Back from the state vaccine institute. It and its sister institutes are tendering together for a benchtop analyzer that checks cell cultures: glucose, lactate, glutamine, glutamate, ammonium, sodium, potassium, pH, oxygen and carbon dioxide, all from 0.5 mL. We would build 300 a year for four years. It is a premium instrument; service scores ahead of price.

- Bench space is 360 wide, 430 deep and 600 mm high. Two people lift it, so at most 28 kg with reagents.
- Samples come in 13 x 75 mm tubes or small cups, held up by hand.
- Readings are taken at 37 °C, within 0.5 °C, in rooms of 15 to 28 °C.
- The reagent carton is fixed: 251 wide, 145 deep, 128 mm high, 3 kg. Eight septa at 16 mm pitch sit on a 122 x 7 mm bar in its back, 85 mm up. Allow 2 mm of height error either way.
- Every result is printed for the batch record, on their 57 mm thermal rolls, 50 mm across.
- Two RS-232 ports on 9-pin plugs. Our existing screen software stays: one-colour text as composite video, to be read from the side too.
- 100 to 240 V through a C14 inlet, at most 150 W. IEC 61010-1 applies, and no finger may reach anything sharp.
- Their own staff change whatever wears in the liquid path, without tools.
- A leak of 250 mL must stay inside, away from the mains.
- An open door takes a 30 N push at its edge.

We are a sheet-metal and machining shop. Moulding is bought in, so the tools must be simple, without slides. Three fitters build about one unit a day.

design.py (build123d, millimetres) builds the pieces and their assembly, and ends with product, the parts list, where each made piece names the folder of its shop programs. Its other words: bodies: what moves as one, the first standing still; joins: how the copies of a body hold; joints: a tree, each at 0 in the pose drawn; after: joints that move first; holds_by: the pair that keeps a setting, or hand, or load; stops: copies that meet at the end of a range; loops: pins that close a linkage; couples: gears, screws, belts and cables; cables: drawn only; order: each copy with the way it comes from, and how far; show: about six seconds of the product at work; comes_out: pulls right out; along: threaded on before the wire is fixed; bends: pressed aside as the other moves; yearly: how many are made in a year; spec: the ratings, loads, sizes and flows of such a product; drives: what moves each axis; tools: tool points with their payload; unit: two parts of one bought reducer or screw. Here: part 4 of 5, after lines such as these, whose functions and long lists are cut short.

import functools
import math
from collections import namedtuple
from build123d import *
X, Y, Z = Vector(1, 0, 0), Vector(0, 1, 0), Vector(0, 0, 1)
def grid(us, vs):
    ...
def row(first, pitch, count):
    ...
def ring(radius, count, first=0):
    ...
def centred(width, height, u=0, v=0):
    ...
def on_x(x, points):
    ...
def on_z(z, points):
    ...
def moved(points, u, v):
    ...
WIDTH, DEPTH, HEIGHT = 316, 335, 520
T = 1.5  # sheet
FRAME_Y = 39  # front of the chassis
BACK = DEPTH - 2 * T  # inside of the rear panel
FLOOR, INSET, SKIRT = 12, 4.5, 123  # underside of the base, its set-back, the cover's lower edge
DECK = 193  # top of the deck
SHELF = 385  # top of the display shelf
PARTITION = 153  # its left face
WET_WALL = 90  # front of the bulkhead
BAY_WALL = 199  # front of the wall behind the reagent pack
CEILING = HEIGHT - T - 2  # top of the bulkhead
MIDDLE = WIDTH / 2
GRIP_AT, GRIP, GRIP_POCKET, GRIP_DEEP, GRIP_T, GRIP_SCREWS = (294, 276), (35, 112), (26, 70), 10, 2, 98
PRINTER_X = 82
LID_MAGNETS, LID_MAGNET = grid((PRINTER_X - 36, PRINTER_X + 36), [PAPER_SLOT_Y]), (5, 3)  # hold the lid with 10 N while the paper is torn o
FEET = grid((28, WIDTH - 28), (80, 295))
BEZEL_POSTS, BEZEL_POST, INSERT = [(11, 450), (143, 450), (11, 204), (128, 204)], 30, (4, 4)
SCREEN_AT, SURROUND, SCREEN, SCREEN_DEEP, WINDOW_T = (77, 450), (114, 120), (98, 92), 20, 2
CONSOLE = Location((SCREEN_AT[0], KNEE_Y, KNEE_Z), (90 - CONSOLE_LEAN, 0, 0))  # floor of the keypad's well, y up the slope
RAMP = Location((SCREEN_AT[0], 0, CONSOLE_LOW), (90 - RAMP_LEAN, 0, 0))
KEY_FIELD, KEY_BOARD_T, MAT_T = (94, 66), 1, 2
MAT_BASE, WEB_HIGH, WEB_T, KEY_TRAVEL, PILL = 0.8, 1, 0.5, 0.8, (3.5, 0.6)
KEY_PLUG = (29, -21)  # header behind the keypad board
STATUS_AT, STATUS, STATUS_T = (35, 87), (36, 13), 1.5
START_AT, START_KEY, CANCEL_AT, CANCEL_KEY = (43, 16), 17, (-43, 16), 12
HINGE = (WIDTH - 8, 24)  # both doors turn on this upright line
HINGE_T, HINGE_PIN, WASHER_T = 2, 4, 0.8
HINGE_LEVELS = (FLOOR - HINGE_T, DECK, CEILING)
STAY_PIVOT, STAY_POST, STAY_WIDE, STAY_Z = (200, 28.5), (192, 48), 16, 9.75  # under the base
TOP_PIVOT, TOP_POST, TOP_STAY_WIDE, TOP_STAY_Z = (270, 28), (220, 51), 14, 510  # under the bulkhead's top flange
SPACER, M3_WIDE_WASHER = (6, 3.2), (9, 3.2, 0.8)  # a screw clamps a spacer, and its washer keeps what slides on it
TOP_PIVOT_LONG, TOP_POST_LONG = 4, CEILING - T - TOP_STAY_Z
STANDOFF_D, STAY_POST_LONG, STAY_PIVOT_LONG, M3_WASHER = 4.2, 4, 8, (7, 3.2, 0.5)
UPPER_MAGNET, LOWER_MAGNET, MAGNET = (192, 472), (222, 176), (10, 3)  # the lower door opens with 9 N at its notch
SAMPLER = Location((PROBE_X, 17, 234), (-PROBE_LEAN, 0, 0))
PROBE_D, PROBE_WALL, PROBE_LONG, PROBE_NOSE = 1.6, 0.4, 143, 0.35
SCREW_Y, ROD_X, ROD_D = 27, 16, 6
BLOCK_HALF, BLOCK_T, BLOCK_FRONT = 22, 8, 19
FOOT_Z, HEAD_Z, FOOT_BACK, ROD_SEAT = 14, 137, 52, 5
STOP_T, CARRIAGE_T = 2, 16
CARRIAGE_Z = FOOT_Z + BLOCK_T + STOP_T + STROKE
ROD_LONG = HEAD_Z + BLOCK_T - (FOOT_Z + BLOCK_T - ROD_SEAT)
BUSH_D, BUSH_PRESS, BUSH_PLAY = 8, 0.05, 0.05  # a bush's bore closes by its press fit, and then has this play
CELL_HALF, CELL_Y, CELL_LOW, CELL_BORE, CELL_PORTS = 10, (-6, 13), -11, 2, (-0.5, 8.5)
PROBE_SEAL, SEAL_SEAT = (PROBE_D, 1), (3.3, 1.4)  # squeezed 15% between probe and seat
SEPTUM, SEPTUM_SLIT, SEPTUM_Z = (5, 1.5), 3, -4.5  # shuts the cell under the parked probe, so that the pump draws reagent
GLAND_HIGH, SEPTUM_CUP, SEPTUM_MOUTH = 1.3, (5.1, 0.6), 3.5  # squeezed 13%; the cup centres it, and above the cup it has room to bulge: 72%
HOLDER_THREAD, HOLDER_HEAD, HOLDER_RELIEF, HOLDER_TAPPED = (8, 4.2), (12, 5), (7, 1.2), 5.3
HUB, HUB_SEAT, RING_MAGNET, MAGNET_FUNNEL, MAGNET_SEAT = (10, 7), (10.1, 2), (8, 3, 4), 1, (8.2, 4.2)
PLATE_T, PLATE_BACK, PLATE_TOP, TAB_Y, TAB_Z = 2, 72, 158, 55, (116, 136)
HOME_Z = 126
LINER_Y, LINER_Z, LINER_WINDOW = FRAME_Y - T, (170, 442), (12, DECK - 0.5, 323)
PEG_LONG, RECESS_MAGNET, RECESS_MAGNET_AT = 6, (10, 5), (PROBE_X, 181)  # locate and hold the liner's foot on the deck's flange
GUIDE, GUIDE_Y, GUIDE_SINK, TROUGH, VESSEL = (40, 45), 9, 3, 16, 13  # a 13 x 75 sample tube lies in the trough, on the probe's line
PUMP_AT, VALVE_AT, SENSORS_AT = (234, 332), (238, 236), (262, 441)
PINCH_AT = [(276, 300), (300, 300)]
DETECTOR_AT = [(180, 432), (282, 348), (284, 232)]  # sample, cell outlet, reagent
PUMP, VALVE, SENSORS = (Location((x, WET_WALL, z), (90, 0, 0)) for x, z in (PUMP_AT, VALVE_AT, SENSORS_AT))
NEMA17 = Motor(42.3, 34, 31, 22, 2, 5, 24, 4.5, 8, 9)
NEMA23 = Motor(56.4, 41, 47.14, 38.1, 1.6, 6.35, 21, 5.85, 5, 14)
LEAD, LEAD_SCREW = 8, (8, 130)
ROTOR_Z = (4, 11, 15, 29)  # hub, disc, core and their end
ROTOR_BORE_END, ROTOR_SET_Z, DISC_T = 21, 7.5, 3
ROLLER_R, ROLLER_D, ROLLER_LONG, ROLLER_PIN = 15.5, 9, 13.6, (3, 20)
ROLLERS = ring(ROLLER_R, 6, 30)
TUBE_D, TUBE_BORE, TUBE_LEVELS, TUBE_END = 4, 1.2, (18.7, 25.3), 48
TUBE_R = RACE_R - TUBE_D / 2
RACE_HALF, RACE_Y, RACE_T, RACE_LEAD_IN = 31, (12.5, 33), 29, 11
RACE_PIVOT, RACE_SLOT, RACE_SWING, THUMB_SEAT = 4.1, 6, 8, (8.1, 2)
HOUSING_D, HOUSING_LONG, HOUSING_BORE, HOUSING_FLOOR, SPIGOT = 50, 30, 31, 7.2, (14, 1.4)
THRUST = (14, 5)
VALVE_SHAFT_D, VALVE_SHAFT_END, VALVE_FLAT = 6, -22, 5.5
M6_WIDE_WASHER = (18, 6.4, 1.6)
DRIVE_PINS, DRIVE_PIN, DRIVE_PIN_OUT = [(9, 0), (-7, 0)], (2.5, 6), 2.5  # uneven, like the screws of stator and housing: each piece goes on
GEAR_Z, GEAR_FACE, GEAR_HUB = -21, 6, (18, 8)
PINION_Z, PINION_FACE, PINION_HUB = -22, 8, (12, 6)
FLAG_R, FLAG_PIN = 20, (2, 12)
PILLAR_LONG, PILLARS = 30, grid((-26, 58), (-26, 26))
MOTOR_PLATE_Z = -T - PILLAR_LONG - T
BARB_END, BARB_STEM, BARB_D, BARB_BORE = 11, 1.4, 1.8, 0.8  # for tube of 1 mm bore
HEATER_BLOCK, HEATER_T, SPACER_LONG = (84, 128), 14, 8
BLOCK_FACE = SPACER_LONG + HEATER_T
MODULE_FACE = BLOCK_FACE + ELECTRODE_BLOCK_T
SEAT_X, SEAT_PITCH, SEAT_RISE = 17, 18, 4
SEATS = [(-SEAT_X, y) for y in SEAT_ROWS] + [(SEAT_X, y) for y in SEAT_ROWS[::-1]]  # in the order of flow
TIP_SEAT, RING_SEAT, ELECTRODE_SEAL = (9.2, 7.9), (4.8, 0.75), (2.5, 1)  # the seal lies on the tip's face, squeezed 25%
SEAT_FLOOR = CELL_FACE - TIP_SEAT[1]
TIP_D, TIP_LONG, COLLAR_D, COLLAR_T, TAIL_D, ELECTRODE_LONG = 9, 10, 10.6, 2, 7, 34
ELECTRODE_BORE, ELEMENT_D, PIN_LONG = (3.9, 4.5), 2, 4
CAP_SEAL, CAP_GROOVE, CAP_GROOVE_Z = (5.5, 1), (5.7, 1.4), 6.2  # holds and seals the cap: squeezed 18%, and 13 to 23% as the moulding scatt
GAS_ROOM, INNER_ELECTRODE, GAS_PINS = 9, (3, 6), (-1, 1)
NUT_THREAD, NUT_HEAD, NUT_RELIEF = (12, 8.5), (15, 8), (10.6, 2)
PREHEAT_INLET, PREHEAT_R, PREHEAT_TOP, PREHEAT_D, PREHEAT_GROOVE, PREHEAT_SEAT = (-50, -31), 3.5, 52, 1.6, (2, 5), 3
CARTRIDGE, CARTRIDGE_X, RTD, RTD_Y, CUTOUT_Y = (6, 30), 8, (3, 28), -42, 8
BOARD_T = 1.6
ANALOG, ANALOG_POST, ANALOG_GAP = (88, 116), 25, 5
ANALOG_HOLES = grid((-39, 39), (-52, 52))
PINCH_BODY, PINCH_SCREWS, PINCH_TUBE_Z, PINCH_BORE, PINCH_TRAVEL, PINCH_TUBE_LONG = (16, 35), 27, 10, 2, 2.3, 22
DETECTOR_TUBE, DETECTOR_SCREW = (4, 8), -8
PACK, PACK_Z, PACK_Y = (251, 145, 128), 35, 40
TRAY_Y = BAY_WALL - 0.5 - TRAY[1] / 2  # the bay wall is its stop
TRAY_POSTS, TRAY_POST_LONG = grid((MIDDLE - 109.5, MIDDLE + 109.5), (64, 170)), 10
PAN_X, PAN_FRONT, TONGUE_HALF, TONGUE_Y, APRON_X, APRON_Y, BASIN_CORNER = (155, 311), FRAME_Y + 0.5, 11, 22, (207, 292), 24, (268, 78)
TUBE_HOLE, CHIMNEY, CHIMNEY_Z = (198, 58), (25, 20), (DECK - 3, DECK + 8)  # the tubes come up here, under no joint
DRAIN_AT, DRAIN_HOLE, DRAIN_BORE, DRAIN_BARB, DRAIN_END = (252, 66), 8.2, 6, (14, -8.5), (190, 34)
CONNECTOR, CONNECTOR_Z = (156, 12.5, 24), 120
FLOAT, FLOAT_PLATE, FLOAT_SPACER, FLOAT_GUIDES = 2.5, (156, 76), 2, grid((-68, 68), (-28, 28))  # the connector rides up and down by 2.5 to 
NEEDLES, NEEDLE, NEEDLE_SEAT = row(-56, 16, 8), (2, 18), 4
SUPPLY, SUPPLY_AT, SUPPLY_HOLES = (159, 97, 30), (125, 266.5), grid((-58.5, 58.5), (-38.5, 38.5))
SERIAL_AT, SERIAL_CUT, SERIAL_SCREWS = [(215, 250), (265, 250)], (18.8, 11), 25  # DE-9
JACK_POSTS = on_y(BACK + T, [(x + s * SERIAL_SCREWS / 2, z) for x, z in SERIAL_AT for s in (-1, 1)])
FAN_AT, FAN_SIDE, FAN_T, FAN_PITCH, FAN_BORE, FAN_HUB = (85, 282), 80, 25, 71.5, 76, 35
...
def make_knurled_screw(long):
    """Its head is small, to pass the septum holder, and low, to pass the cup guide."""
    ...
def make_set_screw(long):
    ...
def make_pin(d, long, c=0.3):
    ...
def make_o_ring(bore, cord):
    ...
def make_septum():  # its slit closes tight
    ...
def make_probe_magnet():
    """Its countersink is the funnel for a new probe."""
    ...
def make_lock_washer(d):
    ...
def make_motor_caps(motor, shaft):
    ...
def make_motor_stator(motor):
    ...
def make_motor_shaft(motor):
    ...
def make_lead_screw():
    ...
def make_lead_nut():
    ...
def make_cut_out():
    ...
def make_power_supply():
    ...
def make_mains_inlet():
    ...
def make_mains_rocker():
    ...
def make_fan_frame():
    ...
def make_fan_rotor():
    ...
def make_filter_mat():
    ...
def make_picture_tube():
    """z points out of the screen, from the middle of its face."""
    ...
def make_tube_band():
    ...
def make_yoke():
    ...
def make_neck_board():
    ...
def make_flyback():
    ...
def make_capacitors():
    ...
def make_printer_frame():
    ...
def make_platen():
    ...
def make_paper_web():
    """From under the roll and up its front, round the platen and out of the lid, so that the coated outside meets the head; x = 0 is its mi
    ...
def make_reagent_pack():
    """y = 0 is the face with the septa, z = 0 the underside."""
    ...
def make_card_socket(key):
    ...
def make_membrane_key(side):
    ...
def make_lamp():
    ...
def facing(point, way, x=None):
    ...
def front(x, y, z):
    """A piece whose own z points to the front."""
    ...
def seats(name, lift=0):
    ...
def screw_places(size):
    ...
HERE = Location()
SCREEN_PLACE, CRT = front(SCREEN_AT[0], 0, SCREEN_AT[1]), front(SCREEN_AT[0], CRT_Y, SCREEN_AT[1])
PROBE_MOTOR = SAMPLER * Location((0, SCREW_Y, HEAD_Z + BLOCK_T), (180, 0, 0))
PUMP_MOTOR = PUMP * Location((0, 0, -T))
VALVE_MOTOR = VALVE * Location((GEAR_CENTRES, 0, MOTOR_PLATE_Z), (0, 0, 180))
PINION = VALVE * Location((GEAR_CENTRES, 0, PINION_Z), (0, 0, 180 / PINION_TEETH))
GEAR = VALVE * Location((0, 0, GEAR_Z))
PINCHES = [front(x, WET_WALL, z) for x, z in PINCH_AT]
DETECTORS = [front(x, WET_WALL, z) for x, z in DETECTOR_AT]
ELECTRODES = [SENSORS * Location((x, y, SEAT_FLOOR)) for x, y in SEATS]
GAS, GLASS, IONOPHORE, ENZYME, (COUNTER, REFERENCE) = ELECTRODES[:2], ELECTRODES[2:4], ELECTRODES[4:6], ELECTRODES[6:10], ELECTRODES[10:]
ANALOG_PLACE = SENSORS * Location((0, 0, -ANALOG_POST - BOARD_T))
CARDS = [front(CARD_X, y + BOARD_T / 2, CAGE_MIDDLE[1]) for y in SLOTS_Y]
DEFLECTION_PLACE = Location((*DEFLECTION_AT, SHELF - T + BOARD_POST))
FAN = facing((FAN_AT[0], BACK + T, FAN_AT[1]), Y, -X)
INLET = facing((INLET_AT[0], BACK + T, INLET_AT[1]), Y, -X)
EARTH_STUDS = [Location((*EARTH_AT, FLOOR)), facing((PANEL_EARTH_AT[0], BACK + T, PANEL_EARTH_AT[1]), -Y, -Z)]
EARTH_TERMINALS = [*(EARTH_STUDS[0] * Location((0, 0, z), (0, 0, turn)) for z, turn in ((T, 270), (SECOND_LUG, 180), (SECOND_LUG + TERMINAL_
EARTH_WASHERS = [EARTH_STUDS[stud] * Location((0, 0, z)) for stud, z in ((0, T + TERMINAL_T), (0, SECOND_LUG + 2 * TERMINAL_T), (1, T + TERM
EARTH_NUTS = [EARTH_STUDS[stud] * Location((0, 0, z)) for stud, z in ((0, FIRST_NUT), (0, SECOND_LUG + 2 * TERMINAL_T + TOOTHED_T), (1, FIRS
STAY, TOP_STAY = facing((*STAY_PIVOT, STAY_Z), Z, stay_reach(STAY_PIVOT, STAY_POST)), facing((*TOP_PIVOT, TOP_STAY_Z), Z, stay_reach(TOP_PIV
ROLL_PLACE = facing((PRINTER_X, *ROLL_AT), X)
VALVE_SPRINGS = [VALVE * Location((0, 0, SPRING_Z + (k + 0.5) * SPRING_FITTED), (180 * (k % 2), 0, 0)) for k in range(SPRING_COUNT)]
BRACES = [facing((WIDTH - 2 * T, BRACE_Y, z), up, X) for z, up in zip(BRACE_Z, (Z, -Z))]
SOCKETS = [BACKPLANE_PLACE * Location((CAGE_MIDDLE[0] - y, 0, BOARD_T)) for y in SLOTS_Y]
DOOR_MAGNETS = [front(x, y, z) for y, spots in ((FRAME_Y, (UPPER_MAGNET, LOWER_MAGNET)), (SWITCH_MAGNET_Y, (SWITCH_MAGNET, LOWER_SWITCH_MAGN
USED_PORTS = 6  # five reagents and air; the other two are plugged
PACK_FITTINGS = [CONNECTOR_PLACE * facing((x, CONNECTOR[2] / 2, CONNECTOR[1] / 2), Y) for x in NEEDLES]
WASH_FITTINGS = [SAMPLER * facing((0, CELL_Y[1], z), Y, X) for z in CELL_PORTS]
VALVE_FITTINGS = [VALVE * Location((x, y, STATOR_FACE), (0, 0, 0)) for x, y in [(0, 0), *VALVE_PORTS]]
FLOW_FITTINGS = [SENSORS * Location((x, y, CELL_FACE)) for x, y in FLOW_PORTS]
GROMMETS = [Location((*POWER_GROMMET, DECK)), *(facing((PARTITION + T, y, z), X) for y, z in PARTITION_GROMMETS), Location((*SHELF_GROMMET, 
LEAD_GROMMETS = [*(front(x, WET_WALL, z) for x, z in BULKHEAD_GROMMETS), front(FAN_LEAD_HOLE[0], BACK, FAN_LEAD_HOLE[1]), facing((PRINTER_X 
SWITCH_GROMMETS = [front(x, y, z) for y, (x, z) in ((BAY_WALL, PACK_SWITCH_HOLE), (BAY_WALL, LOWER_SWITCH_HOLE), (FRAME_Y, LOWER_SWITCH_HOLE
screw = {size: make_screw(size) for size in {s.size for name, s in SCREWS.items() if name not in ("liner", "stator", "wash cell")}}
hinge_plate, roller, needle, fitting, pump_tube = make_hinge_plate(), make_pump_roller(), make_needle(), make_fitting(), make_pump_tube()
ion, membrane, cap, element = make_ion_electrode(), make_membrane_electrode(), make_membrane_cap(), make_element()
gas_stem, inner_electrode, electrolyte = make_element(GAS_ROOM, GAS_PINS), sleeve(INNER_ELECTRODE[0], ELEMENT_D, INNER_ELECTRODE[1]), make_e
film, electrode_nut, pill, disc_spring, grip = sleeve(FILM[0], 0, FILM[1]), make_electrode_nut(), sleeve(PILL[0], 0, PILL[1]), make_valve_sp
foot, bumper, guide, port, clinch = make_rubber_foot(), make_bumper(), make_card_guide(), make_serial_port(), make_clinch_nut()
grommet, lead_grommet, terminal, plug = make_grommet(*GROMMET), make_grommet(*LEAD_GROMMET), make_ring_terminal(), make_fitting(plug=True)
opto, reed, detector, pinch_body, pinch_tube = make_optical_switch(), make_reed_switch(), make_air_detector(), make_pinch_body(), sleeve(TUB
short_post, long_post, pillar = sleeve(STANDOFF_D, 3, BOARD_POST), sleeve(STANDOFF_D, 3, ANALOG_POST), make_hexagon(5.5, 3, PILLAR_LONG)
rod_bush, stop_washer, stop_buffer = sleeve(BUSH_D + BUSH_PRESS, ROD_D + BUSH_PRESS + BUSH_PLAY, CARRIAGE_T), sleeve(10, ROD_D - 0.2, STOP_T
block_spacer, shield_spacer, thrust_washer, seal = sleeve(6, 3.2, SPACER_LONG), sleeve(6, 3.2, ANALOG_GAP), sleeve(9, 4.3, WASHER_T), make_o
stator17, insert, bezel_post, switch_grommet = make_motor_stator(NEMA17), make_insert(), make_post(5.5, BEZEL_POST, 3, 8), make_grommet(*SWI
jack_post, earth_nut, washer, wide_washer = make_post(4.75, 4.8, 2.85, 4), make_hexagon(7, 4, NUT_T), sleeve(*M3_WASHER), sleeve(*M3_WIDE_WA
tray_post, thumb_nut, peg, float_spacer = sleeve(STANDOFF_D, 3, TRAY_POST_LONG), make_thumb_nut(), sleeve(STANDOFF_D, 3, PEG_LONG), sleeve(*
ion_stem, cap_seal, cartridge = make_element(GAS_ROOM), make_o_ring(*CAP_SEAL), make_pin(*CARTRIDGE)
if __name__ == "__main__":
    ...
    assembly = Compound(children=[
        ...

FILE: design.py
        HERE * make_card_cage(),  # Card cage-1
        HERE * make_card_retainer(),  # Card retainer-1

        HERE * make_printer_cradle(),  # Printer cradle-1
        HERE * make_recess_liner(),  # Recess liner-1
        *[facing(p, Y) * peg for p in heads("cup guide", under=LINER_Y - GUIDE_Y - GUIDE_SINK)[0]],  # Liner peg
        front(RECESS_MAGNET_AT[0], FRAME_Y, RECESS_MAGNET_AT[1]) * make_pin(*RECESS_MAGNET, 0.2),  # Recess magnet-1
        HERE * make_bezel(),  # Bezel-1
        *[facing((x, FRAME_Y - BEZEL_POST, z), Y) * insert for x, z in BEZEL_POSTS],  # Bezel insert
        *[facing((x, FRAME_Y - BEZEL_POST, z), Y) * bezel_post for x, z in BEZEL_POSTS],  # Bezel post
        HERE * make_upper_door(),  # Upper door-1
        HERE * make_lower_door(),  # Lower door-1
        HERE * make_sampler_cover(),  # Sampler cover-1
        HERE * make_printer_lid(),  # Printer lid-1
        *[Location(p) * make_pin(*LID_MAGNET, 0.2) for p in on_z(HEIGHT, LID_MAGNETS)],  # Lid magnet
        *[facing((x, *GRIP_AT), way, Z.cross(way)) * grip for x, way in ((0, -X), (WIDTH, X))],  # Side grip
        GUIDE_PLACE * make_cup_guide(),  # Cup guide-1
        SCREEN_PLACE * make_screen_surround(),  # Screen surround-1
        SCREEN_PLACE * Location((0, 0, -SCREEN_DEEP - WINDOW_T)) * make_screen_window(),  # Screen window-1
        KEYPAD_PLACE * Location((0, 0, -KEY_POCKET)) * make_keypad_board(),  # Keypad board-1
        KEYPAD_PLACE * Location((0, 0, -MAT_T)) * make_key_mat(),  # Key mat-1
        *[KEYPAD_PLACE * Location((x, y, KEY_TRAVEL - MAT_T)) * pill for x, y in KEY_MIDDLES],  # Key pill
        KEYPAD_PLACE * make_keypad_overlay(),  # Keypad overlay-1
        CONSOLE * Location(STATUS_AT) * make_status_window(),  # Status window-1
        facing(LAMP_AT + Y * LAMP_BACK, -Y) * make_lamp(),  # Status lamp-1
        RAMP * Location(START_AT) * make_membrane_key(START_KEY),  # Start key-1
        RAMP * Location(CANCEL_AT) * make_membrane_key(CANCEL_KEY),  # Cancel key-1
        *[Location((*HINGE, z)) * hinge_plate for z in HINGE_LEVELS],  # Hinge plate
        BRACES[0] * make_deck_brace(),  # Deck brace-1
        BRACES[1] * make_hinge_brace(),  # Hinge brace-1
        *[Location((*HINGE, z)) * make_pin(HINGE_PIN, 8) for z in (HINGE_LEVELS[0], CEILING + HINGE_T - 8)],  # End pin
        Location((*HINGE, DECK + HINGE_T / 2 - 7)) * make_pin(HINGE_PIN, 14),  # Middle pin-1
        *[Location((*HINGE, z + HINGE_T)) * thrust_washer for z in HINGE_LEVELS[:2]],  # Door washer
        *[frame * make_pin(*MAGNET, 0.2) for frame in DOOR_MAGNETS],  # Door magnet
        STAY * make_door_stay(),  # Door stay-1
        STAY * sleeve(STANDOFF_D, 3, STAY_PIVOT_LONG),  # Stay pivot-1
        facing((*STAY_POST, FLOOR + T), -Z) * sleeve(STANDOFF_D, 3, STAY_POST_LONG),  # Stay post-1
        *[frame * washer for name in ("stay pivot", "stay post") for frame in seats(name, -M3_WASHER[2])],  # Stay washer
        TOP_STAY * make_top_stay(),  # Top stay-1
        TOP_STAY * Location((0, 0, HINGE_T)) * sleeve(*SPACER, TOP_PIVOT_LONG),  # Top stay pivot-1
        Location((*TOP_POST, TOP_STAY_Z)) * sleeve(*SPACER, TOP_POST_LONG),  # Top stay post-1
        *[frame * wide_washer for name in ("top stay pivot", "top stay post") for frame in seats(name, -M3_WIDE_WASHER[2])],  # Top stay washer
        *[Location((x, y, FLOOR)) * foot for x, y in FEET],  # Foot
        *[facing((x, y, 150), way) * bumper for x, way in ((INSET, X), (WIDTH - INSET, -X)) for y in (60, 300)],  # Bumper
        Location((MIDDLE, TRAY_Y, FLOOR + T)) * make_drip_tray(),  # Drip tray-1
        *[Location((x, y, FLOOR)) * tray_post for x, y in TRAY_POSTS],  # Tray post
        Location((MIDDLE, PACK_Y + PACK[1], PACK_Z)) * make_reagent_pack(),  # Reagent pack-1
        front(PACK_MAGNET[0], PACK_Y + PACK[1], PACK_MAGNET[1]) * make_pin(*MAGNET, 0.2),  # Pack magnet-1
        CONNECTOR_PLACE * make_connector_plate(),  # Connector plate-1
        *[frame * float_spacer for frame in seats("float", -FLOAT_SPACER - M3_WIDE_WASHER[2])],  # Float spacer
        *[frame * wide_washer for frame in seats("float", -M3_WIDE_WASHER[2])],  # Float washer
        CONNECTOR_PLACE * make_pack_connector(),  # Pack connector-1
        CONNECTOR_PLACE * make_needle_guard(),  # Needle guard-1
        *[CONNECTOR_PLACE * Location((x, 0, CONNECTOR[1] - NEEDLE_SEAT)) * needle for x in NEEDLES],  # Needle
        SAMPLER * make_sampler_plate(),  # Sampler plate-1
        SAMPLER * make_foot_block(),  # Foot block-1
        SAMPLER * make_head_block(),  # Head block-1
        SAMPLER * make_carriage(),  # Carriage-1
        SAMPLER * make_wash_cell(),  # Wash cell-1
        SAMPLER * Location((0, 0, SEPTUM_Z - GLAND_HIGH / 2)) * make_septum(),  # Septum-1
        SAMPLER * Location((0, 0, CELL_LOW)) * make_septum_holder(),  # Septum holder-1
        *[frame * washer for frame in seats("wash cell", -M3_WASHER[2])],  # Cell washer
        SAMPLER * make_probe(),  # Probe-1
        SAMPLER * Location((0, 0, HUB_Z)) * make_probe_hub(),  # Probe hub-1
        SAMPLER * Location((0, 0, HUB_Z - MAGNET_SEAT[1])) * make_probe_magnet(),  # Probe magnet-1
        SAMPLER * Location((0, 0, FOOT_Z - SEAL_SEAT[1] / 2)) * make_o_ring(*PROBE_SEAL),  # Probe seal-1
        *[SAMPLER * Location((x, y, FOOT_Z + BLOCK_T - ROD_SEAT)) * make_pin(ROD_D, ROD_LONG) for x, y in ROD_AT],  # Guide rod
        *[SAMPLER * Location((x, y, CARRIAGE_Z)) * rod_bush for x, y in ROD_AT],  # Rod bush
        *[SAMPLER * Location((x, y, FOOT_Z + BLOCK_T)) * stop_washer for x, y in ROD_AT],  # Stop washer
        *[SAMPLER * Location((x, y, CARRIAGE_Z + CARRIAGE_T)) * stop_buffer for x, y in ROD_AT],  # Stop buffer
        PROBE_MOTOR * make_motor_caps(NEMA17, LEAD_SCREW[0]),  # Probe motor caps-1
        PROBE_MOTOR * stator17,  # Probe motor stator-1
        PROBE_MOTOR * make_lead_screw(),  # Lead screw-1
        SAMPLER * Location((0, SCREW_Y, CARRIAGE_Z + CARRIAGE_T)) * make_lead_nut(),  # Lead nut-1
        SAMPLER * facing((0, TAB_Y, HOME_Z), -Y, X) * opto,  # Home switch-1
        VALVE * Location((-FLAG_R, 0, MOTOR_PLATE_Z + T)) * opto,  # Home switch-2
        PUMP_MOTOR * make_motor_caps(NEMA23, NEMA23.shaft),  # Pump motor caps-1
        PUMP_MOTOR * make_motor_stator(NEMA23),  # Pump motor stator-1
        PUMP_MOTOR * make_motor_shaft(NEMA23),  # Pump motor shaft-1
        PUMP * Location((0, 0, ROTOR_Z[0] - 2)) * sleeve(20, NEMA23.shaft - 0.2, 2),  # Slinger-1
        PUMP * make_pump_rotor(),  # Pump rotor-1
        PUMP * Location((0, 0, ROTOR_Z[3])) * make_pump_disc(),  # Pump disc-1
        *[PUMP * Location((x, y, ROTOR_Z[1])) * make_pin(*ROLLER_PIN) for x, y in ROLLERS],  # Roller pin
        *[PUMP * Location((x, y, (ROTOR_Z[2] + ROTOR_Z[3] - ROLLER_LONG) / 2)) * roller for x, y in ROLLERS],  # Pump roller
        PUMP * facing((0, NEMA23.flat - NEMA23.shaft / 2 + 5, ROTOR_SET_Z), Y) * make_set_screw(5),  # Rotor set screw-1
        PUMP * make_tube_bracket(),  # Tube bracket-1
        *[PUMP * Location((0, 0, z)) * pump_tube for z in TUBE_LEVELS],  # Pump tube
        PUMP * make_pump_race(),  # Pump race-1
        *[PUMP * Location((x, y, RACE_T - THUMB_SEAT[1])) * thumb_nut for x, y in RACE_STUDS],  # Thumb nut
        VALVE * make_valve_housing(),  # Valve housing-1
        VALVE * Location((0, 0, -1)) * sleeve(BUSH_D + BUSH_PRESS, SHAFT_FIT + BUSH_PRESS + BUSH_PLAY, 8),  # Valve bush-1
        VALVE * Location((0, 0, HOUSING_FLOOR)) * sleeve(*M6_WIDE_WASHER),  # Spring washer-1
        *[frame * disc_spring for frame in VALVE_SPRINGS],  # Valve spring
        VALVE * Location((0, 0, THRUST_Z)) * sleeve(THRUST[0], VALVE_SHAFT_D + 0.2, THRUST[1] - 1.5),  # Thrust bearing seat-1
        VALVE * Location((0, 0, HEAD_LOW - 1.5)) * sleeve(THRUST[0] - 0.2, VALVE_SHAFT_D, 1.5),  # Thrust bearing race-1
        VALVE * make_valve_shaft(),  # Valve shaft-1
        *[VALVE * Location((x, y, VALVE_DISC_Z + DRIVE_PIN_OUT - DRIVE_PIN[1])) * make_pin(*DRIVE_PIN, 0.2) for x, y in DRIVE_PINS],  # Drive pin
        VALVE * Location((0, 0, VALVE_DISC_Z)) * make_valve_disc(),  # Valve disc-1
        VALVE * make_valve_stator(),  # Valve stator-1
        *[frame * wide_washer for frame in seats("stator", -M3_WIDE_WASHER[2])],  # Stator washer
        GEAR * make_valve_gear(),  # Valve gear-1
        GEAR * facing((0, VALVE_FLAT - VALVE_SHAFT_D / 2 + 6, GEAR_SET_Z), Y) * make_set_screw(6),  # Gear set screw-1
        GEAR * Location((-FLAG_R, 0, GEAR_FACE - FLAG_PIN[1])) * make_pin(*FLAG_PIN, 0.2),  # Flag pin-1
        VALVE * make_motor_plate(),  # Motor plate-1
        *[VALVE * Location((x, y, MOTOR_PLATE_Z + T)) * pillar for x, y in PILLARS],  # Pillar
        VALVE_MOTOR * make_motor_caps(NEMA17, NEMA17.shaft),  # Valve motor caps-1
        VALVE_MOTOR * stator17,  # Valve motor stator-1
        PINION * Location((0, 0, MOTOR_PLATE_Z - PINION_Z)) * make_motor_shaft(NEMA17),  # Valve motor shaft-1
        PINION * make_valve_pinion(),  # Valve pinion-1
        PINION * facing((0, NEMA17.flat - NEMA17.shaft / 2 + 4, PINION_SET_Z), Y) * make_set_screw(4),  # Pinion set screw-1
        *[frame * pinch_body for frame in PINCHES],  # Pinch valve
        *[frame * Location((0, 0, PINCH_TUBE_Z - TUBE_D / 2 + PINCH_TRAVEL - 19.5)) * make_pin(5, 19.5, 1) for frame in PINCHES],  # Pinch plunger
        *[frame * facing((0, -PINCH_TUBE_LONG / 2, PINCH_TUBE_Z), Y) * pinch_tube for frame in PINCHES],  # Pinch tube
        *[frame * detector for frame in DETECTORS],  # Air detector
        SENSORS * make_insulation(),  # Insulation-1
        *[SENSORS * Location(p) * block_spacer for p in heads("heater block", SENSORS, T)[0]],  # Block spacer
        SENSORS * make_heater_block(),  # Heater block-1
        *[SENSORS * facing(at, way) * cartridge for at, way in CARTRIDGES],  # Heater cartridge
        SENSORS * facing(RTD_AT, X) * make_pin(*RTD),  # Block sensor-1
        SENSORS * facing((-HEATER_BLOCK[0] / 2, CUTOUT_Y, HEATER_MID), -X, Y) * make_cut_out(),  # Thermal cut-out-1
        SENSORS * make_preheater(),  # Preheater-1
        *[frame * membrane for frame in GAS],  # Gas electrode
        *[frame * ion for frame in GLASS],  # Ion electrode
        *[frame * membrane for frame in IONOPHORE],  # Ionophore electrode
        *[frame * membrane for frame in ENZYME],  # Enzyme electrode
        COUNTER * ion,  # Counter electrode-1
        REFERENCE * ion,  # Reference electrode-1
        GLASS[0] * element,  # Glass pH stem-1
        GLASS[1] * element,  # Glass sodium stem-1
        *[frame * ion_stem for frame in IONOPHORE],  # Inner stem
        *[frame * Location((0, 0, GAS_ROOM - INNER_ELECTRODE[1])) * inner_electrode for frame in IONOPHORE],  # Inner electrode
        IONOPHORE[0] * electrolyte,  # Potassium electrolyte-1
        IONOPHORE[1] * electrolyte,  # Ammonium electrolyte-1
        *[frame * element for frame in [*ENZYME, COUNTER]],  # Platinum stem
        REFERENCE * element,  # Reference stem-1
        GAS[0] * gas_stem,  # Oxygen stem-1
        GAS[0] * Location((0, 0, GAS_ROOM - INNER_ELECTRODE[1])) * inner_electrode,  # Oxygen inner electrode-1
        GAS[0] * electrolyte,  # Oxygen electrolyte-1
        GAS[1] * gas_stem,  # CO2 stem-1
        GAS[1] * Location((0, 0, GAS_ROOM - INNER_ELECTRODE[1])) * inner_electrode,  # CO2 inner electrode-1
        GAS[1] * electrolyte,  # CO2 electrolyte-1
        *[frame * cap for frame in GAS + IONOPHORE + ENZYME],  # Membrane cap
        *[frame * Location((0, 0, CAP_GROOVE_Z + CAP_GROOVE[1] / 2)) * cap_seal for frame in GAS + IONOPHORE + ENZYME],  # Cap seal
        *[frame * film for frame in GAS],  # Gas membrane
        IONOPHORE[0] * film,  # Potassium membrane-1
        IONOPHORE[1] * film,  # Ammonium membrane-1
        ENZYME[0] * film,  # Glucose membrane-1
        ENZYME[1] * film,  # Lactate membrane-1
        ENZYME[2] * film,  # Glutamine membrane-1
        ENZYME[3] * film,  # Glutamate membrane-1
        *[frame * Location((0, 0, -RING_SEAT[1] / 2)) * seal for frame in ELECTRODES],  # Electrode seal
        *[frame * Location((0, 0, NUT_Z)) * electrode_nut for frame in ELECTRODES],  # Electrode nut
        SENSORS * make_flow_cell(),  # Flow cell-1
        SENSORS * make_flow_cell_lid(),  # Flow cell lid-1
        SENSORS * make_electrode_block(),  # Electrode block-1
        *[frame * fitting for frame in PACK_FITTINGS + WASH_FITTINGS + VALVE_FITTINGS[:1 + USED_PORTS] + FLOW_FITTINGS],  # Tube fitting
        *[frame * plug for frame in VALVE_FITTINGS[1 + USED_PORTS:]],  # Port plug
        *[SENSORS * facing((x, y, 0), -Z) * long_post for x, y in ANALOG_HOLES],  # Analog standoff
        ANALOG_PLACE * make_analog_board(),  # Analog board-1
        *[ANALOG_PLACE * Location((x, y, -ANALOG_GAP)) * shield_spacer for x, y in ANALOG_HOLES],  # Shield spacer
        SENSORS * make_analog_shield(),  # Analog shield-1
        *[BACKPLANE_PLACE * Location((x, y, -BOARD_POST)) * short_post for x, y in BACKPLANE_HOLES],  # Board standoff
        *[DEFLECTION_PLACE * Location((x, y, -BOARD_POST)) * short_post for x, y in DEFLECTION_HOLES],  # Board standoff
        BACKPLANE_PLACE * make_backplane(),  # Backplane-1
        SOCKETS[0] * make_card_socket(CARD_KEYS[0]),  # Card socket-1
        SOCKETS[1] * make_card_socket(CARD_KEYS[1]),  # Driver socket-1
        *[facing((CARD_GUIDE_X, y, z), way, X) * guide for z, way in ((CAGE_Z[0] + T, Z), (CAGE_Z[1] - T, -Z)) for y in SLOTS_Y],  # Card guide
        CARDS[0] * make_processor_card(),  # Processor card-1
        CARDS[1] * make_driver_card(),  # Driver card-1
        CRT * make_picture_tube(),  # Picture tube-1
        CRT * make_tube_band(),  # Tube band-1
        CRT * make_yoke(),  # Yoke-1
        CRT * make_neck_board(),  # Neck board-1
        DEFLECTION_PLACE * bare_board(centred(*DEFLECTION), DEFLECTION_HOLES),  # Deflection board-1
        DEFLECTION_PLACE * Location((0, 0, BOARD_T)) * make_flyback(),  # Flyback transformer-1
        DEFLECTION_PLACE * Location((0, 0, BOARD_T)) * make_capacitors(),  # Deflection capacitors-1
        Location((PRINTER_X, CRADLE_FRONT + T, PRINTER_Z)) * make_printer_frame(),  # Printer-1
        facing(PLATEN_AT, X) * make_platen(),  # Platen-1
        ROLL_PLACE * make_paper_spindle(),  # Paper spindle-1
        ROLL_PLACE * Location((0, 0, -ROLL[1] / 2)) * sleeve(ROLL[0], SPINDLE[0] + 0.1, ROLL[1]),  # Paper roll-1
        Location((PRINTER_X, 0, 0)) * make_paper_web(),  # Printout-1
        Location((*SUPPLY_AT, FLOOR + T)) * make_power_supply(),  # Power supply-1
        INLET * make_mains_inlet(),  # Mains inlet-1
        INLET * make_mains_rocker(),  # Mains switch-1
        *[frame * make_pin(4, 12) for frame in EARTH_STUDS],  # Earth stud
        *[frame * terminal for frame in EARTH_TERMINALS],  # Earth terminal
        *[frame * make_lock_washer(4) for frame in EARTH_WASHERS + seats("panel rear") + seats("cover rear") + seats("cover front")],  # Toothed washer
        *[frame * make_lock_washer(3) for frame in seats("hood top")],  # Hood washer
        *[frame * earth_nut for frame in EARTH_NUTS],  # Earth nut
        *[facing((x, BACK, z), Y, -X) * port for x, z in SERIAL_AT],  # Serial port
        *[facing(p, Y) * jack_post for p in JACK_POSTS],  # Jack post
        FAN * make_fan_frame(),  # Fan frame-1
        FAN * make_fan_rotor(),  # Fan rotor-1
        HERE * make_filter_mat(),  # Filter mat-1
        front(DOOR_SWITCH_AT[0], FRAME_Y, DOOR_SWITCH_AT[1]) * reed,  # Reed switch-1
        front(PACK_SWITCH_AT[0], BAY_WALL, PACK_SWITCH_AT[1]) * reed,  # Reed switch-2
        front(LOWER_SWITCH_AT[0], FRAME_Y, LOWER_SWITCH_AT[1]) * Rot(0, 0, 180) * reed,  # Reed switch-3
        *[frame * grommet for frame in GROMMETS],  # Grommet
        *[frame * lead_grommet for frame in LEAD_GROMMETS],  # Lead grommet
        *[frame * switch_grommet for frame in SWITCH_GROMMETS],  # Switch grommet
        *[SAMPLER * facing(p, Y) * clinch for p in heads("probe home", SAMPLER, 2 + PLATE_T)[0]],  # Clinch nut
        *[VALVE * facing(p, -Z) * clinch for p in heads("valve home", VALVE, 2 + T)[0]],  # Clinch nut
        TOP_STAY * Rot(180, 0, 0) * clinch,  # Top stay nut-1
        *[frame * make_thumb_screw(6) for frame in seats("liner")],  # Thumb screw M3x6
        *[frame * make_thumb_screw(20) for frame in seats("stator")],  # Thumb screw M3x20
        *[frame * make_knurled_screw(30) for frame in seats("wash cell")],  # Knurled screw M3x30
        *[frame * screw["ISO7045 M3x4"] for frame in screw_places("ISO7045 M3x4")],  # Pan screw M3x4
        *[frame * screw["ISO7045 M3x5"] for frame in screw_places("ISO7045 M3x5")],  # Pan screw M3x5
        *[frame * screw[PAN3] for frame in screw_places(PAN3)],  # Pan screw M3x6
        *[frame * screw["ISO7045 M3x8"] for frame in screw_places("ISO7045 M3x8")],  # Pan screw M3x8
        *[frame * screw[PAN4] for frame in screw_places(PAN4)],  # Pan screw M4x8
        *[frame * screw["ISO7045 M4x30"] for frame in screw_places("ISO7045 M4x30")],  # Pan screw M4x30
        *[frame * screw["ISO7045 M4x40"] for frame in screw_places("ISO7045 M4x40")],  # Pan screw M4x40
        *[frame * screw["ISO4762 M3x8"] for frame in screw_places("ISO4762 M3x8")],  # Cap screw M3x8
        *[frame * screw["ISO4762 M3x10"] for frame in screw_places("ISO4762 M3x10")],  # Cap screw M3x10
        *[frame * screw["ISO4762 M3x12"] for frame in screw_places("ISO4762 M3x12")],  # Cap screw M3x12
        *[frame * screw["ISO4762 M3x16"] for frame in screw_places("ISO4762 M3x16")],  # Cap screw M3x16
        *[frame * screw["ISO4762 M3x30"] for frame in screw_places("ISO4762 M3x30")],  # Cap screw M3x30
        *[frame * screw["ISO4762 M4x10"] for frame in screw_places("ISO4762 M4x10")],  # Cap screw M4x10
        *[frame * screw["ISO10642 M3x8"] for frame in screw_places("ISO10642 M3x8")],  # Countersunk screw M3x8
        *[frame * screw["TAPPING 2.9x9.5"] for frame in screw_places("TAPPING 2.9x9.5")],  # Tapping screw 2.9x9.5
    ])


# ---------------------------------------------------------------- leads and tubes
DRIVER_PLUGS = {
    **dict(zip(("probe motor", "pump motor", "valve motor"), grid([-46], row(46, -26, 3)))),
    **dict(zip(("drain pinch", "reference pinch", "heater", "cut-out", "fan"), grid(row(-44, 14, 5), [-38]))),
    **dict(zip(("pack switch", "door switch", "probe home", "valve home", "sample air", "outlet air", "reagent air", "lower door switch"), grid(row(-45, 12, 8), [-53]))),
}
BACKPLANE_PLUGS = {"display": (18, 42), "printer": (28, 42), "analog": (36, 20), "serial 1": (26, 26), "serial 2": (26, 13), "keypad": (36, -8), "ramp": (36, -36), "supply": (22, -54)}
ANALOG_PLUGS = {"bus": (-33, 14), "block sensor": (-33, -26)}
PLUG_X = 19
ELECTRODE_PLUGS = [(math.copysign(PLUG_X, x), y - SEAT_RISE) for x, y in SEATS]
TERMINALS = dict(zip(("plus", "plus 2", "minus", "minus 2", "earth", "neutral", "live"), on_x(SUPPLY_AT[0] + SUPPLY[0] / 2 - 5, grid(row(SUPPLY_AT[1] - 40.5, 9.5, 7), [FLOOR + T + 18]))))
BUNDLE = [(0, 0), *ring(5.5, 8)]  # seats side by side in a grommet
GREY, WHITE_TUBE, EARTH_GREEN = "dark grey rubber", "#f2f0e6 rubber", "#6fae2e rubber"
PAIR = ("#c0281e rubber", "black rubber")
TRIPLE = (*PAIR, "white rubber")
FLUID_D = 2.4  # PVC tube of 1 mm bore


def place(frame, *point):
    return (frame * Location(point or (0, 0, 0))).position


def turn_by(frame, way):
    return place(frame, *way) - frame.position


def stub(frame, point, way, long):
    """A lead's end on a piece, and the first corner of its way."""
    return [place(frame, *point), place(frame, *(Vector(point) + way * long))]

def cable(d, finish, *path, bend=6):
    """Straight lengths between corners, joined by bends of up to so many diameters' radius."""
    points = [Vector(p) for p in path]
    legs = [b - a for a, b in zip(points, points[1:])]
    ways = [leg.normalized() for leg in legs]
    halves = [0, *(math.tan(math.radians(a.get_angle(b)) / 2) for a, b in zip(ways, ways[1:])), 0]
    room = [(leg.length - 0.3) / max(a + b, 0.01) for leg, a, b in zip(legs, halves, halves[1:])]
    through = [(points[0], ways[0])]
    for k, (corner, before, after) in enumerate(zip(points[1:], ways, ways[1:])):
        r, half = min(bend * d, room[k], room[k + 1]), halves[k + 1]
        if half > 0.01:
            crown = corner + (after - before).normalized() * r * (math.hypot(1, half) - 1)
            through += [(corner - before * r * half, before), (crown, (before + after).normalized()), (corner + after * r * half, after)]
    through.append((points[-1], ways[-1]))
    return {"d": d, "finish": finish, "through": [["frame", [round(v, 2) for v in p], [round(v, 3) for v in way]] for p, way in through]}


def wires(d, finishes, *path):
    """Cores side by side along one way."""
    return [cable(d, finish, *(Vector(p) + Vector(1, 1, 1) * 0.72 * d * (k - (len(finishes) - 1) / 2) for p in path)) for k, finish in enumerate(finishes)]


def from_driver(name, long=22):
    return stub(CARDS[1], (*DRIVER_PLUGS[name], BOARD_T), Z, long)


def from_backplane(name, along=0, long=24):
    x, y = BACKPLANE_PLUGS[name]
    return stub(BACKPLANE_PLACE, (x, y + along, BOARD_T), Z, long)


def through_partition(grommet, seat, x=92):
    (y, z), (dy, dz) = PARTITION_GROMMETS[grommet], BUNDLE[seat]
    return [(x - dy, y + dy, z + dz), (PARTITION + 26 + dy, y + dy, z + dz)]


def harness(name, grommet, seat):
    """From a plug of the driver card, in a bundle, through the partition."""
    way = through_partition(grommet, seat)
    return [*from_driver(name), Vector(way[0]) + Y * 32, *way]


def motor_socket(frame, motor):
    return stub(frame, (0, -motor.side / 2 - 3, 4.5 - motor.long), -Y, 20)[::-1]


def behind(x, z, y, start=WET_WALL):
    return [(x, y, z), (x, start, z)]


def detector_lead(k, y):
    return behind(DETECTOR_AT[k][0] + DETECTOR_TUBE[0], DETECTOR_AT[k][1], y, WET_WALL + 1)


def through_detector(k, first, last):
    """Two corners of a tube, so far above the detector."""
    return [place(DETECTORS[k], DETECTOR_TUBE[0], rise, DETECTOR_TUBE[1]) for rise in (first, last)]


def barb(frame, long=12):
    return stub(frame, (0, 0, BARB_END), Z, long + 1)


def pump_leg(side, channel, long=11):
    return stub(PUMP, (side * TUBE_R, -TUBE_END, TUBE_LEVELS[channel]), -Y, long)


def pinch_end(k, side, long=12):
    return stub(PINCHES[k], (0, side * PINCH_TUBE_LONG / 2, PINCH_TUBE_Z), Y * side, long)


def from_pack(k, rise):
    """From a needle's fitting, over the pack and up through the deck."""
    x, y = moved(grid(row(-4.5, 3, 4), (2.5, -2.5)), *TUBE_HOLE)[k // 2 + 4 * (k % 2)]
    start, corner = barb(PACK_FITTINGS[k], 30 - 4 * (k % 2))
    return [start, corner, Vector(x, y, corner.Z), Vector(x, y, DECK + rise)]


def pack_tube(k, rise, *rest):
    """Its first end rides with the connector."""
    tube = cable(FLUID_D, WHITE_TUBE, *from_pack(k, rise), *rest)
    tube["through"][0][0] = "connector"
    return tube


def reagent_tube(k, port, reach):
    rise = 17 if k % 2 else 21
    x, end = from_pack(k, rise)[-1].X + 14, barb(VALVE_FITTINGS[port], reach)
    return pack_tube(k, rise, (x, PAN_FRONT + 3, DECK + rise), (x, end[1].Y, DECK + rise), *end[::-1])


def supply_lead(terminal, finish, side):
    (x, y), start = POWER_GROMMET, TERMINALS[terminal]
    end = from_backplane("supply", 2 * side, 23.4 + 2 * side)
    return cable(2.6, finish, start, start + X * 24, start + Vector(24, 0, 60), (end[1].X, y - 2 * side, 130), (end[1].X, y - 2 * side, end[1].Z), *end[::-1])


def ramp_lead(start, seat, along):
    (x, z), (dx, dz) = KEYPAD_HOLE, BUNDLE[seat]
    end = from_backplane("ramp", along, 34)
    return wires(1, PAIR, *start, (x + dx, FRAME_Y - 7.5, z + dz), (x + dx, 150, z + dz), (end[1].X, 205, end[1].Z), *end[::-1])


def shelf_lead(name, side, *rest):
    way = from_backplane(name, 0, 23.4 + 3 * side)
    return wires(2, (PAIR[0], GREY), *way, (way[1].X, SHELF_GROMMET[1], way[1].Z), (way[1].X, SHELF_GROMMET[1], SHELF + 34), *rest)


def electrode_lead(seat, pin=0):
    """It is unplugged at the front, and runs back through the slot in the middle of the block."""
    (x, y), (u, v), end = SEATS[seat], ELECTRODE_PLUGS[seat], SEAT_FLOOR + ELECTRODE_LONG + PIN_LONG
    lane = (math.copysign(1.8, x), SEAT_RISE + 0.4 * v)
    way = ((x, y, end), (x, y, end + 7), (*lane, end + 7), (*lane, -11), (u, v, -11), (u, v, -ANALOG_POST))
    return cable(1.2, "black rubber", *(place(SENSORS, a, b + pin, c) for a, b, c in way))


def sample_tube():
    """A loop of 220 rolls between the parked probe and the first air detector; the full stroke takes 199 of it."""
    tube = cable(FLUID_D, WHITE_TUBE, *through_detector(0, 58, -22), *stub(SENSORS, (*PREHEAT_INLET, PREHEAT_Z), -X, 12)[::-1])
    loop = [["carriage", list(place(SAMPLER, 0, 0, PROBE_LONG)), list(turn_by(SAMPLER, Z))],
            ["frame", [177, 56, 440], [0, 0, 1]], ["frame", [177, 55, 490], [0, 0, 1]], ["frame", [180.5, 68.5, 504], [0.25, 0.97, 0]]]
    return {**tube, "through": loop + tube["through"]}


INLET_TABS = [stub(INLET, (x, y, -42), -Z, long) for x, y, long in ((7, 12, 17), (-7, 12, 26.5), (0, -14, 54))]
EARTH_LUGS = [stub(frame, (16, 0, 2.2), X, 16) for frame in EARTH_TERMINALS]
HEATER_ENDS, SENSOR_END = [stub(SENSORS, tuple(at), -way, 7) for at, way in CARTRIDGES], stub(SENSORS, tuple(RTD_AT), -X, 16.5)
HEATER_LEAD = [*harness("heater", 0, 4), (215, 176, 330), *behind(*BULKHEAD_GROMMETS[0], 150, WET_WALL - 4)]
ROUND_BLOCK = [*(Vector(SENSORS_AT[0] + HEATER_BLOCK[0] / 2 + 4, p.Y, p.Z) for _, p in HEATER_ENDS), *HEATER_ENDS[1][::-1]]  # up its right edge to the upper heater
CUTOUT_END = stub(SENSORS, (-HEATER_BLOCK[0] / 2 - 2.5, CUTOUT_Y + 14, HEATER_MID), Y, 10)
FAN_PLUG, LOWER_PLUG = from_driver("fan", 24), from_driver("lower door switch", 51)
LEADS = [
    # mains and earth
    *[cable(2.6, finish, *tab, (TERMINALS[pole].X + 32, tab[1].Y, tab[1].Z - 14), TERMINALS[pole] + X * 32, TERMINALS[pole]) for pole, finish, tab in zip(("live", "neutral"), ("#6b4226 rubber", "#2f6fb5 rubber"), INLET_TABS)],
    cable(2.6, EARTH_GREEN, *INLET_TABS[2], *EARTH_LUGS[0][::-1]),
    cable(2.6, EARTH_GREEN, *EARTH_LUGS[1], TERMINALS["earth"] + X * 16, TERMINALS["earth"]),
    cable(2.6, EARTH_GREEN, *EARTH_LUGS[2], *EARTH_LUGS[3][::-1]),
    # 24 V
    supply_lead("plus", "#c0281e rubber", 1), supply_lead("minus", "black rubber", -1),
    # motors, valves, heater and fan
    cable(3.5, GREY, *harness("probe motor", 0, 5), (172, 172, 330), *motor_socket(PROBE_MOTOR, NEMA17)),
    cable(3.5, GREY, *harness("pump motor", 0, 3), *motor_socket(PUMP_MOTOR, NEMA23)),
    cable(3.5, GREY, *harness("valve motor", 0, 0), (230, 186, 276), *motor_socket(VALVE_MOTOR, NEMA17)),
    *[core for line, seat, (x, z) in zip(("drain", "reference"), (2, 1), PINCH_AT) for core in wires(1.3, PAIR, *harness(f"{line} pinch", 0, seat), (x, 196, z - 14), *behind(x, z, 165, WET_WALL + PINCH_BODY[1]))],
    wires(1.4, PAIR, *HEATER_LEAD, *HEATER_ENDS[0][::-1])[0], wires(1.4, PAIR, *HEATER_LEAD, *ROUND_BLOCK)[1],  # red to the lower heater, black to the upper
    cable(1.4, GREY, *(p - Y * 2 for p in (*HEATER_ENDS[0], *ROUND_BLOCK))),  # links the two in series
    *wires(1.4, PAIR, *harness("cut-out", 0, 6), (196, 166, 300), *behind(BULKHEAD_GROMMETS[1][0] - 1, BULKHEAD_GROMMETS[1][1] + 1.2, 150, CUTOUT_END[0].Y), CUTOUT_END[1] - X * 16.5, *CUTOUT_END[::-1]),
    *wires(1.2, PAIR, *FAN_PLUG, (FAN_PLUG[1].X, FAN_PLUG[1].Y, DECK + 7), (FAN_AT[0], 321, DECK + 7), *behind(*FAN_LEAD_HOLE, 321, BACK + 14), (FAN_AT[0], BACK + 14, FAN_AT[1] - FAN_SIDE / 2)),
    # switches and detectors
    *wires(1, TRIPLE, *harness("probe home", 1, 5), *stub(SAMPLER, (0, TAB_Y + 1, HOME_Z), Y, 30)[::-1]),
    *wires(1, TRIPLE, *harness("valve home", 1, 6), *stub(VALVE, (-FLAG_R, 0, MOTOR_PLATE_Z + T - 1), -Z, 30)[::-1]),
    *wires(1, TRIPLE, *harness("sample air", 1, 3), (184, 160, 380), *detector_lead(0, 150)),
    *wires(1, TRIPLE, *harness("outlet air", 1, 2), (250, 180, 330), *detector_lead(1, 160)),
    *wires(1, TRIPLE, *harness("reagent air", 1, 7), (288, 176, 282), (288, 106, 280), *detector_lead(2, 106)),
    *wires(1, PAIR, *harness("door switch", 1, 4), (164, 160, 410), (164, 56, 410), *behind(*DOOR_SWITCH_HOLE, 56, FRAME_Y - 4.5), Vector(DOOR_SWITCH_AT[0] - 11, FRAME_Y - 4.5, DOOR_SWITCH_AT[1] + 6)),
    *wires(1, PAIR, *from_driver("pack switch", 59), (114, 210, 212), (114, 214, 150), *behind(*PACK_SWITCH_HOLE, 216, BAY_WALL - 4.5), Vector(PACK_SWITCH_AT[0] - 11, BAY_WALL - 4.5, PACK_SWITCH_AT[1] + 7)),
    *wires(1, PAIR, *LOWER_PLUG, (LOWER_PLUG[1].X, LOWER_PLUG[1].Y, LOWER_SWITCH_HOLE[1]), *behind(*LOWER_SWITCH_HOLE, LOWER_PLUG[1].Y, FRAME_Y - 4.5),
           Vector(LOWER_SWITCH_AT[0] + 11, FRAME_Y - 4.5, LOWER_SWITCH_AT[1] - 7)),
    # electrodes and block sensor
    *[electrode_lead(seat, pin) for seat in range(len(SEATS)) for pin in (GAS_PINS if seat < len(GAS) else [0])],
    *wires(1, PAIR, *SENSOR_END, *behind(SENSOR_END[1].X, BULKHEAD_GROMMETS[1][1] - 1.2, SENSOR_END[1].Y, 101), *stub(ANALOG_PLACE, (*ANALOG_PLUGS["block sensor"], BOARD_T), Z, 14)[::-1]),
    cable(4, GREY, *from_backplane("analog"), *through_partition(1, 0, 119), (196, 150, 420), (196, 100, 464), *stub(ANALOG_PLACE, (*ANALOG_PLUGS["bus"], BOARD_T), Z, 15)[::-1]),
    # console, display, printer and serial ports
    cable(5, "#9a9c98 rubber", *from_backplane("keypad", long=30), (KEYPAD_HOLE[0], 150, KEYPAD_HOLE[1]), (KEYPAD_HOLE[0], FRAME_Y + 8, KEYPAD_HOLE[1]), place(KEYPAD_PLACE, *KEY_PLUG, -KEY_POCKET)),
    *[core for p, seat, along in ((place(RAMP, *START_AT, 0), 8, -4), (place(RAMP, *CANCEL_AT, 0), 6, 0)) for core in ramp_lead([p, (p.X, FRAME_Y - 7.5, p.Z)], seat, along)],
    *ramp_lead([LAMP_AT + Y * LAMP_BACK, LAMP_AT + Vector(0, 7, -8)], 2, 4),
    *shelf_lead("display", 1, *stub(DEFLECTION_PLACE, (22, 36, BOARD_T), Z, 26)[::-1]),
    *shelf_lead("printer", -1, (136, PRINTER_LEAD[0], 445), (136, *PRINTER_LEAD), (PRINTER_X + 22, *PRINTER_LEAD), (PRINTER_X + 22, PRINTER_LEAD[0], PRINTER_Z)),
    *[cable(3, GREY, *from_backplane(f"serial {k}", long=30), *through_partition(1, seat, 113), (x, 250, z + 10), *behind(x, z, 290, BACK - 7)) for k, seat, (x, z) in zip((1, 2), (1, 8), SERIAL_AT)],
    cable(3, "#c9a227 rubber", place(CRT, 0, -20, -118), place(DEFLECTION_PLACE, 0, -9, BOARD_T)),  # yoke
    cable(2.5, "#2f6fb5 rubber", *stub(CRT, (0, -17, -168), -Y, 12), *stub(DEFLECTION_PLACE, (0, 36, BOARD_T), Z, 12)[::-1]),  # gun
    cable(3, "#c0281e rubber", *stub(DEFLECTION_PLACE, (36, 16, BOARD_T + 30), Z, 27), place(CRT, 56, 0, -115), place(CRT, 56, 0, -75), place(CRT, 36, 0, -62)),  # anode
]
DRAIN_START = Vector(*DRAIN_AT, DECK - T) + Vector(0, *DRAIN_BARB)
TUBES = [
    *[reagent_tube(k, port, reach) for k, port, reach in ((2, 6, 12), (3, 5, 16), (4, 4, 16), (5, 3, 16), (7, 2, 12))],
    cable(FLUID_D, WHITE_TUBE, *barb(VALVE_FITTINGS[0], 26), (288, 30, 210), *through_detector(2, -22, 37), (280, 74, 269), (204, 75, 269), (204, 70, 224), *barb(WASH_FITTINGS[1], 27)[::-1]),
    sample_tube(),
    cable(FLUID_D, WHITE_TUBE, *barb(FLOW_FITTINGS[0], 14), (286, 28, 368), *through_detector(1, 20, -18), (288, 70, 315), (288, 70, 273), *pump_leg(1, 0)[::-1]),
    cable(FLUID_D, WHITE_TUBE, *barb(WASH_FITTINGS[0], 30), (206, 80, 215), (206, 80, 265), *pinch_end(0, -1, 24)[::-1]),
    cable(FLUID_D, WHITE_TUBE, *pinch_end(0, 1), (272, 54, 323), (272, 54, 270), *pump_leg(1, 1, 14)[::-1]),
    *[pack_tube(k, 27, (208, 60 - 5 * k, 232), (208, 60 - 5 * k, 255), *pump_leg(-1, k)[::-1]) for k in (0, 1)],  # waste
    pack_tube(6, 14, *pinch_end(1, -1, 82)[::-1]),  # reference solution
    cable(FLUID_D, WHITE_TUBE, *pinch_end(1, 1), (300, 24, 350), (258, 24, 365), *barb(FLOW_FITTINGS[1], 14)[::-1]),
    cable(6, WHITE_TUBE, DRAIN_START, (DRAIN_AT[0], DRAIN_END[0], DRAIN_START.Z), (DRAIN_AT[0], *DRAIN_END), bend=3),  # from the wet bay's floor to the drip tray
]


# ---------------------------------------------------------------- product
def copies(name, *numbers):
    """copies(name, count), or copies(name, first, last)."""
    first, last = (1, *numbers)[-2:]
    return [f"{name}-{k}" for k in range(first, last + 1)]


def screw_name(size):
    kind, dimensions = size.split()
    return {"ISO7045": "Pan", "ISO4762": "Cap", "ISO10642": "Countersunk", "TAPPING": "Tapping", "DIN464": "Thumb", "KNURLED": "Knurled"}[kind] + " screw " + dimensions


def screw_copies(name):
    size, sets = SCREWS[name].size, list(SCREWS)
    before = sum(len(SCREWS[other].points) for other in sets[:sets.index(name)] if SCREWS[other].size == size)
    return copies(screw_name(size), before + 1, before + len(SCREWS[name].points))


def spot(frame, *point):
    return [round(v, 3) for v in place(frame, *point)]


def put(names, way=None, travel=60, **more):
    step = {"put": [names] if isinstance(names, str) else names, **more}
    return step if way is None else {**step, "from": [round(v, 6) for v in way], "travel": travel}


def drive(*names, reach=8):
    return [put(screw_copies(name), -heads(name)[1], screw_size(SCREWS[name].size)[1] + reach) for name in names]


def group(name, *steps):
    return {"group": name, "steps": list(steps)}


def made(material, finish, **more):
    return {"material": material, "finish": finish, **more}


def bought(name, material, finish, grams, **more):
    return {"bought": name, "material": material, "finish": finish, "grams": grams, **more}


def thread(start, end, d=3, pitch=0.5, male=False):
    return {"male": male, "d": d, "pitch": pitch, "from": list(start), "to": list(end)}


def pairs(these, those, kind):
    these, those = ([names] if isinstance(names, str) else names for names in (these, those))
    return [[a, those[k % len(those)], kind] for k, a in enumerate(these)]


BEIGE, ZINC, BLACK = "#c9c4a6 paint", "zinc steel", "black paint"
BEIGE_ABS, GALVANISED, ALUMINIUM, POM = "#d2cbab plastic", "galvanised steel DX51D", "aluminium 6061-T6", "acetal (POM)"
MADE = {
    "Base": made("steel DC01", "#7d807b paint"), "Cover": made("steel DC01", BEIGE), "Side panel": made("steel DC01", BEIGE), "Fan hood": made("steel DC01", BLACK),
    **{name: made(GALVANISED, ZINC) for name in ("Deck", "Bay wall", "Partition", "Front plate", "Display shelf", "Rear panel", "Printer cradle", "Motor plate", "Hinge brace", "Deck brace")},
    "Bulkhead": made("steel DC01", "#dcdad0 paint"), "Recess liner": made("steel DC01", BLACK), "Sampler plate": made("steel DC01", ZINC), "Door stay": made("steel DC01", ZINC), "Top stay": made("steel DC01", ZINC),
    **{name: made("stainless steel 304", "stainless steel 304") for name in ("Reagent shelf", "Tube bracket", "Hinge plate", "Connector plate")},
    **{name: made("aluminium 5052-H32", "aluminium") for name in ("Card cage", "Card retainer", "Analog shield")},
    **{name: made("ABS V0", BEIGE_ABS) for name in ("Bezel", "Upper door", "Lower door")},
    "Side grip": made("ABS", "#c9c4a6 plastic"), "Sampler cover": made("ABS", "#ecebe2 plastic"), "Printer lid": made("ABS", "#5f624e plastic"),
    "Screen surround": made("ABS", "#85867f plastic"), "Screen window": made("acrylic", "#22381f plastic"), "Status window": made("acrylic", "#1e1f1a plastic"),
    "Keypad overlay": made("PET", "#ddd3a4 plastic"), "Key mat": made("silicone", "#6f726e rubber"), "Drip tray": made("PP", "white plastic"),
    "Insulation": made("foam", "dark grey foam"), "Leak pan": made("rubber CR", "black rubber"), "Cup guide": made(POM, "black plastic"), "Needle guard": made(POM, "black plastic"),
    **{name: made(ALUMINIUM, "black anodised aluminium") for name in ("Foot block", "Head block", "Carriage", "Pump rotor", "Pump disc", "Pump race")},
    **{name: made(ALUMINIUM, "aluminium") for name in ("Valve housing", "Heater block")},
    "Wash cell": made("acrylic", "clear", threads=[thread((0, 0, CELL_LOW), (0, 0, CELL_LOW + HOLDER_TAPPED), HOLDER_THREAD[0], PITCH[8])]),
    **{name: made("acrylic", "clear") for name in ("Valve stator", "Flow cell", "Flow cell lid", "Pack connector")},
    **{name: made("stainless steel 316", "stainless steel 316") for name in ("Probe", "Preheater", "Needle")},
    "Probe hub": made("stainless steel 430", "stainless steel 430"), "Valve shaft": made("stainless steel 303", "stainless steel 303"),
    "Electrode block": made(ALUMINIUM, "aluminium", threads=[thread((x, y, MODULE_FACE), (x, y, BLOCK_FACE + POCKET_DEEP), NUT_THREAD[0], PITCH[12]) for x, y in SEATS]),
    "Electrode nut": made(POM, "black plastic", threads=[thread((0, 0, NUT_THREAD[1] - NUT_RELIEF[1]), (0, 0, 0), NUT_THREAD[0], PITCH[12], True)]),
    "Septum holder": made(POM, "black plastic", threads=[thread((0, 0, HOLDER_RELIEF[1]), (0, 0, HOLDER_THREAD[1]), HOLDER_THREAD[0], PITCH[8], True)]),
    "Valve disc": made("PTFE", "white plastic"), "Valve pinion": made("brass C360", "brass"),
    **{name: made(POM, "white plastic") for name in ("Valve gear", "Pump roller", "Paper spindle")},
    "Ion electrode": made("ABS", "#2f6fb5 plastic"), "Reference electrode": made("ABS", "white plastic", folder="ion_electrode"), "Counter electrode": made("ABS", "black plastic", folder="ion_electrode"),
    "Ionophore electrode": made("ABS", "#d9b21e plastic", folder="membrane_electrode"),
    "Gas electrode": made("ABS", "#c0281e plastic", folder="membrane_electrode"), "Enzyme electrode": made("ABS", "#3a9a55 plastic", folder="membrane_electrode"),
    "Membrane cap": made("PP", "white plastic"),
    **{name: made("FR4", "green plastic") for name in ("Processor card", "Driver card", "Backplane", "Analog board", "Keypad board")},
}
MOTOR_HOLES = [thread((x, y, 0), (x, y, -4.5)) for x, y in FLANGE17]
PROBE_DRIVE = "lead screw stepper motor NEMA 17 x 34, Tr8 x 8, 130 long, 1.3 A, 0.26 N m"
PUMP_DRIVE = "NEMA stepper motor 23, 56 x 41, D shaft 6.35, 2 A, 0.55 N m"
VALVE_DRIVE = "NEMA stepper motor 17, 42 x 34, D shaft 5, 1.3 A, 0.26 N m"
PINCH_DRIVE = "solenoid pinch valve 24 V 4 W, normally closed by its spring, for 4 mm tube"
DISPLAY = "monochrome picture tube 5.5 inch, green, with yoke and neck board"
DEFLECTOR = "deflection board for a 5.5 inch tube, 12 V 12 W, composite video"
PRINT_UNIT = "thermal printer mechanism 58 mm with geared stepper motor and driver, 5 V 7 W"
FAN_UNIT = "axial fan with brushless motor, 80 x 80 x 25, closed corners, 24 V 2 W, 64 m3/h"
INLET_UNIT = "IEC appliance inlet C14 with mains filter, fuse T2A and two-pole switch, 250 V 6 A"
OXYGEN_STEM = "Clark electrode stem: platinum cathode of 20 um in glass, silver anode, two contact pins"
